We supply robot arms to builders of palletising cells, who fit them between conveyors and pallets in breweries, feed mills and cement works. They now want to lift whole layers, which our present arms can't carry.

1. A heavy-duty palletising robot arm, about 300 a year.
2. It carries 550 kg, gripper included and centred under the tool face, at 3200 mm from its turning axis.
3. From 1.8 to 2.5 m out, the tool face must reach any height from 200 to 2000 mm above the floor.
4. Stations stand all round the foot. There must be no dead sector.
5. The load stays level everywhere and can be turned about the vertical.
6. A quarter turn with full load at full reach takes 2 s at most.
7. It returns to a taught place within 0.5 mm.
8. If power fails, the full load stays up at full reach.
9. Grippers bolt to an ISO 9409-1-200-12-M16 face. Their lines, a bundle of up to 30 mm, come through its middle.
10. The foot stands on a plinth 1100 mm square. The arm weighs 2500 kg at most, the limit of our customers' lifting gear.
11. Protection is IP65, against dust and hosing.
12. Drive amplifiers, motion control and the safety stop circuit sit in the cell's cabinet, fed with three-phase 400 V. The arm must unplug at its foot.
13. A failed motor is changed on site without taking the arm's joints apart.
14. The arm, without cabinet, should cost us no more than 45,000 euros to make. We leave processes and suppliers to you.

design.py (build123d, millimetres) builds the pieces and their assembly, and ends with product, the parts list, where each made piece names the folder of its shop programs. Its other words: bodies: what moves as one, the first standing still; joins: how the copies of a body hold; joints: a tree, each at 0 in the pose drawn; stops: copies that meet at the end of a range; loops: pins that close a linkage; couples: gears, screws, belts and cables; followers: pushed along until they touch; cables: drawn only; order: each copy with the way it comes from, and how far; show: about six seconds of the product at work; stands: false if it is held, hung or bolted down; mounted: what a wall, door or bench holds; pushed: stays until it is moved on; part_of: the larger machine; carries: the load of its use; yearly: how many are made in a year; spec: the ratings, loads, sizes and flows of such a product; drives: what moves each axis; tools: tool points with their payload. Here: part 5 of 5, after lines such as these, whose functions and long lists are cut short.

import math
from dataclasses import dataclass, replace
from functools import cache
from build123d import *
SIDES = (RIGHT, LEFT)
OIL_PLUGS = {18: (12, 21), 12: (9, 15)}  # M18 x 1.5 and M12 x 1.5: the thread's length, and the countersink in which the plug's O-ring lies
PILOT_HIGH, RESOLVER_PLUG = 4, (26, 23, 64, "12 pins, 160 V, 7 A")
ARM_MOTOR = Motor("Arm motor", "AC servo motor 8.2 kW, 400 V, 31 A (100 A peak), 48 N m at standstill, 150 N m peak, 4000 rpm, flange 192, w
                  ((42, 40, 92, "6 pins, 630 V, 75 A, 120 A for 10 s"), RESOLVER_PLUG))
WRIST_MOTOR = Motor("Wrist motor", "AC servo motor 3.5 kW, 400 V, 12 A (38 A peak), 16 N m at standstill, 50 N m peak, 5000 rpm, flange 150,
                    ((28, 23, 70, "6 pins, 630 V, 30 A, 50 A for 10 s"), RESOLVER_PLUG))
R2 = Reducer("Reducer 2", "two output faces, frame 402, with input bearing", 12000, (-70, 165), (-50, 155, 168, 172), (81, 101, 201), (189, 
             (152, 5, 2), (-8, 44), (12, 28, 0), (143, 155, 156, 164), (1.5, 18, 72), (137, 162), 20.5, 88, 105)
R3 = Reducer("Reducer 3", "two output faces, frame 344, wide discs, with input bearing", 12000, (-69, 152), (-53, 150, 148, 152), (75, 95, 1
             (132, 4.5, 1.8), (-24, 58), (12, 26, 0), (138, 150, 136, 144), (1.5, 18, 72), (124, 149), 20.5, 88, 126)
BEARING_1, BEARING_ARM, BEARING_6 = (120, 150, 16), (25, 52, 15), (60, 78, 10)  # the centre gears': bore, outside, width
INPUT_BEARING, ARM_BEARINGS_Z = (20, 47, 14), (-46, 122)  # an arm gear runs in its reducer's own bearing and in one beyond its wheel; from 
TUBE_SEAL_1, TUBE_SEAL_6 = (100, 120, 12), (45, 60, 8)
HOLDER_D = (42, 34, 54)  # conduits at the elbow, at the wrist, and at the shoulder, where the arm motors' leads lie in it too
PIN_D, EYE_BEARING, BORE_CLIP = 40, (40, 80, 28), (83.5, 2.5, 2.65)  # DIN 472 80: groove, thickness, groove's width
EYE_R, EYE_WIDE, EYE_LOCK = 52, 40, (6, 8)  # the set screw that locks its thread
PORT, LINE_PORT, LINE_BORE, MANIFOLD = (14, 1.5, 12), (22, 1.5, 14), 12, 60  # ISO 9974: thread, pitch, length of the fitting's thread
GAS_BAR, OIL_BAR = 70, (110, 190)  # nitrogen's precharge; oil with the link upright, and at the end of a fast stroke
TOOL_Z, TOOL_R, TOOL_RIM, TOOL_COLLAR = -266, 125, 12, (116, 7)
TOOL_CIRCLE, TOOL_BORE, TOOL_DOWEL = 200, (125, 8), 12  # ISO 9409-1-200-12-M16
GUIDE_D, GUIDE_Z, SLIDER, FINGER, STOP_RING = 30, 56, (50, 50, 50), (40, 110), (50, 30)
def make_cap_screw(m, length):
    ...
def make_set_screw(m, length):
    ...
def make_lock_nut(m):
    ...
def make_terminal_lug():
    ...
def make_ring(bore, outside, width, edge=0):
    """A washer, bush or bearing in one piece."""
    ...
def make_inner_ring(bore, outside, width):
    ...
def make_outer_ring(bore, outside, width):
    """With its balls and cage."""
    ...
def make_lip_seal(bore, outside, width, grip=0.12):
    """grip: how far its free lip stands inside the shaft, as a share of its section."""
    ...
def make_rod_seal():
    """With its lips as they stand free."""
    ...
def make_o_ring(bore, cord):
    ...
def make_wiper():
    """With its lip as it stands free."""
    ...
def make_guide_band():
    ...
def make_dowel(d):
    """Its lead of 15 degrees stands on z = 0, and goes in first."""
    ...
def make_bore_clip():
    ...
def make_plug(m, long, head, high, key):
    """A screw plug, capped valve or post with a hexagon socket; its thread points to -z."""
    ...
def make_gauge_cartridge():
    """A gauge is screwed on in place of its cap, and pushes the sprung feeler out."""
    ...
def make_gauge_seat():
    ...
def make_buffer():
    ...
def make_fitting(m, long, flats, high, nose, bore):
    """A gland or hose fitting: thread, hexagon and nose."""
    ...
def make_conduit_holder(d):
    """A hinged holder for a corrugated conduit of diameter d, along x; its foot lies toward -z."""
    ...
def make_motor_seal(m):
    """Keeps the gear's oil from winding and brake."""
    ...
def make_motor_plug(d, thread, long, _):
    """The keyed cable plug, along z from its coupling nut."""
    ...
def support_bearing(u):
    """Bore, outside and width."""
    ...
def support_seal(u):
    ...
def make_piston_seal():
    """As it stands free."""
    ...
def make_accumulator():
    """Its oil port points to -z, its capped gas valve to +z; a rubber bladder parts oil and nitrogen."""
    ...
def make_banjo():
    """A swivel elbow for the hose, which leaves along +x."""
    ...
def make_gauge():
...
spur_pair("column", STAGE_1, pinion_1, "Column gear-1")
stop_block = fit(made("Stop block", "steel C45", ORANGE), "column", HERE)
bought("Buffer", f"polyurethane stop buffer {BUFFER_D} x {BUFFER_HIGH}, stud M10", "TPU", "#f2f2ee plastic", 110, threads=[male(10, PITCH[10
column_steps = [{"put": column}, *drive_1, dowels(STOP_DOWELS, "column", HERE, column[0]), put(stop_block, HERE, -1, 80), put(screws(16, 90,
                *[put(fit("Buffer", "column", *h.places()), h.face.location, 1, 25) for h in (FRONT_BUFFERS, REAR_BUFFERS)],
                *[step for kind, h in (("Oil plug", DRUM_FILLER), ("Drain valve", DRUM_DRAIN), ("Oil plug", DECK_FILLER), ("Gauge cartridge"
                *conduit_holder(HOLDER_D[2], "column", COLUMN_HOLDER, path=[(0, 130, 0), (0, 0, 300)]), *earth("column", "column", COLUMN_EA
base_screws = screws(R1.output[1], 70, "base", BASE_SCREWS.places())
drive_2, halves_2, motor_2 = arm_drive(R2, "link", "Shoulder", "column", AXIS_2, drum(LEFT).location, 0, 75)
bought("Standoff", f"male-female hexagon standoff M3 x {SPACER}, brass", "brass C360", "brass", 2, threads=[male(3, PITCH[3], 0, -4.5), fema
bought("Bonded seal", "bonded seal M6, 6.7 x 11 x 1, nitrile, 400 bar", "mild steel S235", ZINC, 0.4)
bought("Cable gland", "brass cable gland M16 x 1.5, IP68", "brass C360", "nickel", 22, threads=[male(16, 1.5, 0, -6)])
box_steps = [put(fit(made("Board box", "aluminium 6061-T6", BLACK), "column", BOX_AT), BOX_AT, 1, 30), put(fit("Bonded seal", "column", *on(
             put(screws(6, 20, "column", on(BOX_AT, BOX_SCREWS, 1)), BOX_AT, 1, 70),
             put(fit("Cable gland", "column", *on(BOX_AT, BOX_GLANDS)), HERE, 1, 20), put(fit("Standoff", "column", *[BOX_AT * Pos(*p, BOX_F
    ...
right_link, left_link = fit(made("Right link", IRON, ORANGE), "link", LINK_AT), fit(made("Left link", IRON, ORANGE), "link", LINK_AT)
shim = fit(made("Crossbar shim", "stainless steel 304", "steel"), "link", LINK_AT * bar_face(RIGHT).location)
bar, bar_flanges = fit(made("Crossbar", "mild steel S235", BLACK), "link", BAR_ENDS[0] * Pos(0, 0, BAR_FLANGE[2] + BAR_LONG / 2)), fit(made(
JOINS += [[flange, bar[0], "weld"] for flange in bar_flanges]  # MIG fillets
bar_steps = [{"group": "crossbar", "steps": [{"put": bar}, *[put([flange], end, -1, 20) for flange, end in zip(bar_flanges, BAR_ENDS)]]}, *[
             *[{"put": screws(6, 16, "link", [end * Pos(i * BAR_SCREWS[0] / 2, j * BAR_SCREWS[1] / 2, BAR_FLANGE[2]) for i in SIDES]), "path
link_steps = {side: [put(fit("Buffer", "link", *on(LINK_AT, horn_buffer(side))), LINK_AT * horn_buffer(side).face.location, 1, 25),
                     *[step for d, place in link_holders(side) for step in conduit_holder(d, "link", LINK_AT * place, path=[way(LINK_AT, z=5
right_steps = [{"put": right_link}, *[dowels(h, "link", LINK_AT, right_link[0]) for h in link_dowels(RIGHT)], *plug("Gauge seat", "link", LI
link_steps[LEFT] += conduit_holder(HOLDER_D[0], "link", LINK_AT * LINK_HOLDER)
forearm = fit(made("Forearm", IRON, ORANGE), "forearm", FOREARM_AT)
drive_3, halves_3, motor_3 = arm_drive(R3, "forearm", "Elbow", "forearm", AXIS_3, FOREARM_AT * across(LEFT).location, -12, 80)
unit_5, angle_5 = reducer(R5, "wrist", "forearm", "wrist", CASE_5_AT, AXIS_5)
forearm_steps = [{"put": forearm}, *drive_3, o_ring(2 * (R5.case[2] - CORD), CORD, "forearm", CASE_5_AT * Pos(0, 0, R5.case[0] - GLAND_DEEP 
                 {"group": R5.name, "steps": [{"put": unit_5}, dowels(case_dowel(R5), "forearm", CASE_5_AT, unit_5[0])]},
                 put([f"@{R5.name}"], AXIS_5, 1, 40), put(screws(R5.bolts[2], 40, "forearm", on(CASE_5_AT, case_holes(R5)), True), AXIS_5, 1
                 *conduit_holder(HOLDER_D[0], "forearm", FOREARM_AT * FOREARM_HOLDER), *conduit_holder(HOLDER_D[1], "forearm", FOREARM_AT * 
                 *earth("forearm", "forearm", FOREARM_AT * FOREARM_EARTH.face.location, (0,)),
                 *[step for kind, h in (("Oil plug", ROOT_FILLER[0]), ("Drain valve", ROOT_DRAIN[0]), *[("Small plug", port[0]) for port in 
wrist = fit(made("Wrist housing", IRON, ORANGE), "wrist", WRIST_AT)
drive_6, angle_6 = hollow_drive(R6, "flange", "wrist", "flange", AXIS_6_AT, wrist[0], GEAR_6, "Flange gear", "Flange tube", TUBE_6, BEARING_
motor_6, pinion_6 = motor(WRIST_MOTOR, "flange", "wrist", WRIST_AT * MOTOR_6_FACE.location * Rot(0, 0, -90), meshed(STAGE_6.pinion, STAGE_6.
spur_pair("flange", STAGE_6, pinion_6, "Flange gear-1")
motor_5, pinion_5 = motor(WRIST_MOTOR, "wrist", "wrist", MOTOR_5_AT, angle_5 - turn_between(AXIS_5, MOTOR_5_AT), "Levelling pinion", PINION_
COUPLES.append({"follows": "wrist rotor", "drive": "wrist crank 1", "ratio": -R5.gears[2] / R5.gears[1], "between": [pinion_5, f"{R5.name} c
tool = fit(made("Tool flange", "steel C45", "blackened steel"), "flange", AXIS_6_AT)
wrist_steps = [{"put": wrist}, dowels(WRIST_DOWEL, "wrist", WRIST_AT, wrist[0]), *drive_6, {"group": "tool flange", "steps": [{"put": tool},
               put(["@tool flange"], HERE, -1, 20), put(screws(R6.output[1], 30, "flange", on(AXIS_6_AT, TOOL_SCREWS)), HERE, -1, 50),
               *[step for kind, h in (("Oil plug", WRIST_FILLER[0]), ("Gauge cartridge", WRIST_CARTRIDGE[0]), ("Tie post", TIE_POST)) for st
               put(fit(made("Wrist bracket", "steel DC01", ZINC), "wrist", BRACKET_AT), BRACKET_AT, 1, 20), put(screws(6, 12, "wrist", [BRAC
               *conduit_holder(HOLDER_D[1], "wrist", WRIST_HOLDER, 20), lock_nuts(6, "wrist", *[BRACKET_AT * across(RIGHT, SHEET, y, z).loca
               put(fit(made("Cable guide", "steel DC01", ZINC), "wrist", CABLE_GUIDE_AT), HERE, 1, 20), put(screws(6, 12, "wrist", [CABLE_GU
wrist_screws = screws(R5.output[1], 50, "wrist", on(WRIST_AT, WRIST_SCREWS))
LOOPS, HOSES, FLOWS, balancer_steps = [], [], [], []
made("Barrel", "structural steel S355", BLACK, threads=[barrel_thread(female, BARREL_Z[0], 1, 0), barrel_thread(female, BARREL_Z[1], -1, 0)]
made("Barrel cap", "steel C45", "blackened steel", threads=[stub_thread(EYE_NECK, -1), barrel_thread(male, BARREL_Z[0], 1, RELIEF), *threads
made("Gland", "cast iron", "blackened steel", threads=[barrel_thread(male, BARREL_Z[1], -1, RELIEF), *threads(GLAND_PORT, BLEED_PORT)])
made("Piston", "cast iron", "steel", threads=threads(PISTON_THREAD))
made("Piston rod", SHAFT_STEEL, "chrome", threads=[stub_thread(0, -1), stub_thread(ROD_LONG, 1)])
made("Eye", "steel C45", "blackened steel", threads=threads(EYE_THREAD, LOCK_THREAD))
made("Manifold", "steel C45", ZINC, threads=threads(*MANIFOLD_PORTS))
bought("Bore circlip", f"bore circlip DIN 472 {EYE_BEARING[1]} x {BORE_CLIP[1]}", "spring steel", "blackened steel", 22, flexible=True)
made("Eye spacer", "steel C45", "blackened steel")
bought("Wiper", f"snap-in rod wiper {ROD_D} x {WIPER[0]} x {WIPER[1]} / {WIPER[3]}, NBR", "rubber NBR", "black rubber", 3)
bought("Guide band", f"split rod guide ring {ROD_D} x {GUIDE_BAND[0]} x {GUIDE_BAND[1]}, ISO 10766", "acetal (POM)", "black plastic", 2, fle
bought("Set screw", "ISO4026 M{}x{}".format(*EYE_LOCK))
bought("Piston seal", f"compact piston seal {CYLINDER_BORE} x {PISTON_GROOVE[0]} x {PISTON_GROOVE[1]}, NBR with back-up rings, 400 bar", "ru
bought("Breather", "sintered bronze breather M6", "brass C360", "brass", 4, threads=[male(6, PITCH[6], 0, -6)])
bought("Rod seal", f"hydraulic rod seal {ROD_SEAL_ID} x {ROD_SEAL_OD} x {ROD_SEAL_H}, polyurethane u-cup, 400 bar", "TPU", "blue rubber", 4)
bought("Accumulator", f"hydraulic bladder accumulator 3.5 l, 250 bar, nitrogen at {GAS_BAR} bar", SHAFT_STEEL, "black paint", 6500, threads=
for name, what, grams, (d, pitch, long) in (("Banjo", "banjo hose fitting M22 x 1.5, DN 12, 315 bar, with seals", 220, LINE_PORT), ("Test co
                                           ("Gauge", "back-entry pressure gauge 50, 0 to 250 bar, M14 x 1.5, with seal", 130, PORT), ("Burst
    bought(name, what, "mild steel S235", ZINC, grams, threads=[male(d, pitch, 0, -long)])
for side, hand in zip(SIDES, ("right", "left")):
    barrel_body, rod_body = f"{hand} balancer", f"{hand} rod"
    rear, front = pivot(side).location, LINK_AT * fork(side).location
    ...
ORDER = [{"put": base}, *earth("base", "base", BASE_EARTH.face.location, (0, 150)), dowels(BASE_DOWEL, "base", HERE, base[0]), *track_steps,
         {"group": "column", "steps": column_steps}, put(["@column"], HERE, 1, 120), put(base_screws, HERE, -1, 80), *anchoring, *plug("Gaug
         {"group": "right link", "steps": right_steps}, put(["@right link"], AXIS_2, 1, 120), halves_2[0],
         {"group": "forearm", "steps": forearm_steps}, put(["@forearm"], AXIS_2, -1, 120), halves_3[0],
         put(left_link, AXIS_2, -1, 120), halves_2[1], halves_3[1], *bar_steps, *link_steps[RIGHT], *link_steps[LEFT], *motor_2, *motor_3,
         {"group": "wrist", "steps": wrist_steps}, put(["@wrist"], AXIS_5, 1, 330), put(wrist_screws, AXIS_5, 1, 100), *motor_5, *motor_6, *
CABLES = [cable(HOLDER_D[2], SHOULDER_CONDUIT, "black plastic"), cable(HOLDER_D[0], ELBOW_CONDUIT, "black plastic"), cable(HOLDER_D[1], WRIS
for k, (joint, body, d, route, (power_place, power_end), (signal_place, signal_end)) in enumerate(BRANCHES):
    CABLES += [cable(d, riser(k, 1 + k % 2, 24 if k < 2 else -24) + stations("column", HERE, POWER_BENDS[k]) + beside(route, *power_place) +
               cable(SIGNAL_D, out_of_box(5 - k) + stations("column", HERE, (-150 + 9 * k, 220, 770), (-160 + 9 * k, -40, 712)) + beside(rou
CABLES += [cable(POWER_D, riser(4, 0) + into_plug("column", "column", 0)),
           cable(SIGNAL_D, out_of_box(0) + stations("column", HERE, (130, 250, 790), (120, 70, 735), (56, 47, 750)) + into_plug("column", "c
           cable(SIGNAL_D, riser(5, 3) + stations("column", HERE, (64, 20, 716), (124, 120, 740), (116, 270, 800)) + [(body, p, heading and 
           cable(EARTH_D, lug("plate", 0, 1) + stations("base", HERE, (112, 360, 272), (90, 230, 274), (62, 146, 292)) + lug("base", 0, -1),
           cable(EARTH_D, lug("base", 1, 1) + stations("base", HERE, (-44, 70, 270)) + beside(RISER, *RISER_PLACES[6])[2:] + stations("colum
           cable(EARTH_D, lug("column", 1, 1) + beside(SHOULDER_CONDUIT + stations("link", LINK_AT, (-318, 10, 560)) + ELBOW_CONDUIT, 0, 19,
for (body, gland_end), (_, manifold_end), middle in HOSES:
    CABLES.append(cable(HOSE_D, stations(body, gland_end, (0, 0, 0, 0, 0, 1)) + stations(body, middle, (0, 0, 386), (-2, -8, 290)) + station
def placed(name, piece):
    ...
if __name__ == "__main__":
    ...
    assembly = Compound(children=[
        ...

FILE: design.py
        *placed("Earth lug", make_terminal_lug()),  # Earth lug
        *placed("Lock nut M6", make_lock_nut(6)),  # Lock nut M6
        *placed("Spacer M6", make_ring(*SPACERS[6])),  # Spacer M6
        *placed("Guide rod", make_guide_rod()),  # Guide rod
        *placed("Stop ring", make_ring(0.97 * GUIDE_D, *STOP_RING, 1)),  # Stop ring
        *placed("O-ring 95.8x2.5", make_o_ring(95.8, 2.5)),  # O-ring 95.8x2.5
        *placed("Column gear bearing outer ring", make_outer_ring(*BEARING_1)),  # Column gear bearing outer ring
        *placed("Column gear bearing inner ring", make_inner_ring(*BEARING_1)),  # Column gear bearing inner ring
        *placed("Column tube seal", make_lip_seal(*TUBE_SEAL_1)),  # Column tube seal
        *placed("O-ring 485x2.5", make_o_ring(485, 2.5)),  # O-ring 485x2.5
        *placed("Power plug M40", make_motor_plug(*ARM_MOTOR.plugs[0])),  # Power plug M40
        *placed("Resolver plug M23", make_motor_plug(*RESOLVER_PLUG)),  # Resolver plug M23
        *placed("O-ring 175x2.5", make_o_ring(175, 2.5)),  # O-ring 175x2.5
        *placed("Buffer", make_buffer()),  # Buffer
        *placed("Oil plug", make_plug(18, OIL_PLUGS[18][0], 26, 5, 8)),  # Oil plug
        *placed("Small plug", make_plug(12, OIL_PLUGS[12][0], 17, 5, 6)),  # Small plug
        *placed("Drain valve", make_plug(18, OIL_PLUGS[18][0], 24, 24, 8)),  # Drain valve
        *placed("Tie post", make_plug(6, 10, 12, 26, 4)),  # Tie post
        *placed("Gauge cartridge", make_gauge_cartridge()),  # Gauge cartridge
        *placed("Gauge seat", make_gauge_seat()),  # Gauge seat
        *placed("Conduit holder", make_conduit_holder(HOLDER_D[0])),  # Conduit holder
        *placed("Arm gear bearing outer ring", make_outer_ring(*BEARING_ARM)),  # Arm gear bearing outer ring
        *placed("Arm gear bearing inner ring", make_inner_ring(*BEARING_ARM)),  # Arm gear bearing inner ring
        *placed("Reducer 2 input bearing", make_ring(*INPUT_BEARING, 1)),  # Reducer 2 input bearing
        *placed("Reducer 3 input bearing", make_ring(*INPUT_BEARING, 1)),  # Reducer 3 input bearing
        *placed("Arm motor seal", make_motor_seal(ARM_MOTOR)),  # Arm motor seal
        *placed("Wrist motor seal", make_motor_seal(WRIST_MOTOR)),  # Wrist motor seal
        *placed("Bore circlip", make_bore_clip()),  # Bore circlip
        *placed("Shoulder bearing outer ring", make_outer_ring(*support_bearing(R2))),  # Shoulder bearing outer ring
        *placed("Shoulder bearing inner ring", make_inner_ring(*support_bearing(R2))),  # Shoulder bearing inner ring
        *placed("Shoulder seal", make_lip_seal(*support_seal(R2))),  # Shoulder seal
        *placed("O-ring 335x2.5", make_o_ring(335, 2.5)),  # O-ring 335x2.5
        *placed("O-ring 172x2.5", make_o_ring(172, 2.5)),  # O-ring 172x2.5
        *placed("O-ring 75x2.5", make_o_ring(75, 2.5)),  # O-ring 75x2.5
        *placed("Bonded seal", make_ring(6.7, 11, 1)),  # Bonded seal
        *placed("Cable gland", make_fitting(16, 6, 20, 5, 16, 9)),  # Cable gland
        *placed("Standoff", make_standoff()),  # Standoff
        *placed("Spacer M4", make_ring(*SPACERS[4])),  # Spacer M4
        *placed("Elbow bearing outer ring", make_outer_ring(*support_bearing(R3))),  # Elbow bearing outer ring
        *placed("Elbow bearing inner ring", make_inner_ring(*support_bearing(R3))),  # Elbow bearing inner ring
        *placed("Elbow seal", make_lip_seal(*support_seal(R3))),  # Elbow seal
        *placed("O-ring 295x2.5", make_o_ring(295, 2.5)),  # O-ring 295x2.5
        *placed("O-ring 267x2.5", make_o_ring(267, 2.5)),  # O-ring 267x2.5
        *placed("O-ring 42.4x1.5", make_o_ring(42.4, 1.5)),  # O-ring 42.4x1.5
        *placed("Flange gear bearing outer ring", make_outer_ring(*BEARING_6)),  # Flange gear bearing outer ring
        *placed("Flange gear bearing inner ring", make_inner_ring(*BEARING_6)),  # Flange gear bearing inner ring
        *placed("Flange tube seal", make_lip_seal(*TUBE_SEAL_6)),  # Flange tube seal
        *placed("O-ring 239x2.5", make_o_ring(239, 2.5)),  # O-ring 239x2.5
        *placed("Power plug M23", make_motor_plug(*WRIST_MOTOR.plugs[0])),  # Power plug M23
        *placed("O-ring 125x2.5", make_o_ring(125, 2.5)),  # O-ring 125x2.5
        *placed("Small holder", make_conduit_holder(HOLDER_D[1])),  # Small holder
        *placed("Large holder", make_conduit_holder(HOLDER_D[2])),  # Large holder
        *placed("Eye bearing outer ring", make_outer_ring(*EYE_BEARING)),  # Eye bearing outer ring
        *placed("Eye bearing inner ring", make_inner_ring(*EYE_BEARING)),  # Eye bearing inner ring
        *placed("Wiper", make_wiper()),  # Wiper
        *placed("Guide band", make_guide_band()),  # Guide band
        *placed("Accumulator", make_accumulator()),  # Accumulator
        *placed("Rod seal", make_rod_seal()),  # Rod seal
        *placed("Piston seal", make_piston_seal()),  # Piston seal
        *placed("O-ring 57x3.5", make_o_ring(57, 3.5)),  # O-ring 57x3.5
        *placed("Lock nut M8", make_lock_nut(8)),  # Lock nut M8
        *placed("Set screw", make_set_screw(*EYE_LOCK)),  # Set screw
        *placed("Banjo", make_banjo()),  # Banjo
        *placed("Test coupling", make_fitting(PORT[0], PORT[2], 19, 8, 14, 3)),  # Test coupling
        *placed("Gauge", make_gauge()),  # Gauge
        *placed("Bursting disc", make_bursting_disc()),  # Bursting disc
        *placed("Breather", make_fitting(6, 6, 8, 3, 5, 3.5)),  # Breather
        *placed("Dowel 6x16", make_dowel(6)),  # Dowel 6x16
        *placed("Dowel 8x20", make_dowel(8)),  # Dowel 8x20
        *placed("Dowel 16x40", make_dowel(16)),  # Dowel 16x40
        *placed("Dowel 20x40", make_dowel(20)),  # Dowel 20x40
        *placed("Painted screw M8x40", make_cap_screw(8, 40)),  # Painted screw M8x40
        *placed("Painted screw M8x90", make_cap_screw(8, 90)),  # Painted screw M8x90
        *placed("Painted screw M12x50", make_cap_screw(12, 50)),  # Painted screw M12x50
        *placed("Painted screw M16x90", make_cap_screw(16, 90)),  # Painted screw M16x90
        *placed("Painted screw M16x130", make_cap_screw(16, 130)),  # Painted screw M16x130
        *placed("Screw M3x6", make_cap_screw(3, 6)),  # Screw M3x6
        *placed("Screw M4x8", make_cap_screw(4, 8)),  # Screw M4x8
        *placed("Screw M4x16", make_cap_screw(4, 16)),  # Screw M4x16
        *placed("Screw M5x16", make_cap_screw(5, 16)),  # Screw M5x16
        *placed("Screw M6x12", make_cap_screw(6, 12)),  # Screw M6x12
        *placed("Screw M6x16", make_cap_screw(6, 16)),  # Screw M6x16
        *placed("Screw M6x20", make_cap_screw(6, 20)),  # Screw M6x20
        *placed("Screw M6x25", make_cap_screw(6, 25)),  # Screw M6x25
        *placed("Screw M6x50", make_cap_screw(6, 50)),  # Screw M6x50
        *placed("Screw M6x70", make_cap_screw(6, 70)),  # Screw M6x70
        *placed("Screw M8x20", make_cap_screw(8, 20)),  # Screw M8x20
        *placed("Screw M8x25", make_cap_screw(8, 25)),  # Screw M8x25
        *placed("Screw M8x50", make_cap_screw(8, 50)),  # Screw M8x50
        *placed("Screw M8x60", make_cap_screw(8, 60)),  # Screw M8x60
        *placed("Screw M10x30", make_cap_screw(10, 30)),  # Screw M10x30
        *placed("Screw M10x90", make_cap_screw(10, 90)),  # Screw M10x90
        *placed("Screw M12x30", make_cap_screw(12, 30)),  # Screw M12x30
        *placed("Screw M12x50", make_cap_screw(12, 50)),  # Screw M12x50
        *placed("Screw M12x140", make_cap_screw(12, 140)),  # Screw M12x140
        *placed("Screw M16x65", make_cap_screw(16, 65)),  # Screw M16x65
        *placed("Screw M16x140", make_cap_screw(16, 140)),  # Screw M16x140
        *placed("Screw M16x160", make_cap_screw(16, 160)),  # Screw M16x160
        *placed("Screw M20x70", make_cap_screw(20, 70)),  # Screw M20x70
    ])

product = {
    "name": "Palletising robot, 550 kg, 3200 mm",
    "yearly": 300,
    "pieces": PIECES,
    "bodies": BODIES,
    "joins": JOINS,
    "joints": JOINTS,
    "loops": LOOPS,
    "couples": COUPLES,
    "followers": [{"joint": "drag stop", "between": drag_stop + stop_block, "pushed": True}],
    "stops": [{"joint": "drag stop", "at": s * DRAG, "between": [drag_stop[0], stop]} for s, stop in zip(SIDES, stop_rings)],
    "drives": DRIVES,
    "tools": [{"on": tool[0], "at": tuple((AXIS_6_AT * Pos(0, 0, TOOL_Z)).position), "payload_kg": 550}],
    # Supply, from the cabinet, which also holds the two-channel stop circuit; that takes the torque off the drives and the 24 V off the brakes:
    #   three inverters 400 V, 31 A, 100 A peak: 100 A contacts of the motor connectors, leads of 4 x 10 mm2 for 90 C (35 A where four share the conduit), M40 plugs, motors 1, 2 and 3
    #   two inverters 400 V, 12 A, 38 A peak: like contacts, beside those of motors 2 and 3, leads of 4 x 2.5 mm2, M23 plugs, motors 5 and 6
    #   brake outputs 24 V, 2 A each: 16 A contacts, one pair in each motor's power lead
    #   24 V, 0.5 A and RS-485, with all five angles every 125 us: data connector, data lead, socket J1 of the resolver board
    #   board's 12 V, 5 V and 3.3 V: an exciter of 7 V rms, a converter and a winding sensor's input for each motor, sockets J2 to J6, resolver leads, M23 plugs
    #   earth: stud on the connector plate, leads of 10 mm2 to base, column and forearm; link and wrist through their motors' earth cores and bare joint faces
    "cables": CABLES,
    "order": ORDER,
    "show": [{"move": {"column": swing, "link": shoulder, "forearm": elbow, "wrist": -shoulder - elbow, "flange": twist}, "seconds": seconds}
             for swing, shoulder, elbow, twist, seconds in ((-40, 55, 10, 0, 1.1), (-40, 85, 0, 40, 0.6), (-40, 50, 5, 40, 0.7), (50, 60, -25, -130, 1.5), (50, 90, -30, -130, 0.6), (0, 0, 0, 0, 1.8))],
    "carries": [{"on": tool, "newtons": 5400}],
    "stands": False,
    "mounted": base,
    "part_of": "palletising cell",
    "spec": {"grams": 2200000, "volts": 400, "ip": 65,
             "mates": [[tool[0], f"PCD {TOOL_CIRCLE}"]], "loads": [{"in": f"Barrel-{k}", "bar": OIL_BAR[1]} for k in (1, 2)], "flows": FLOWS},
}
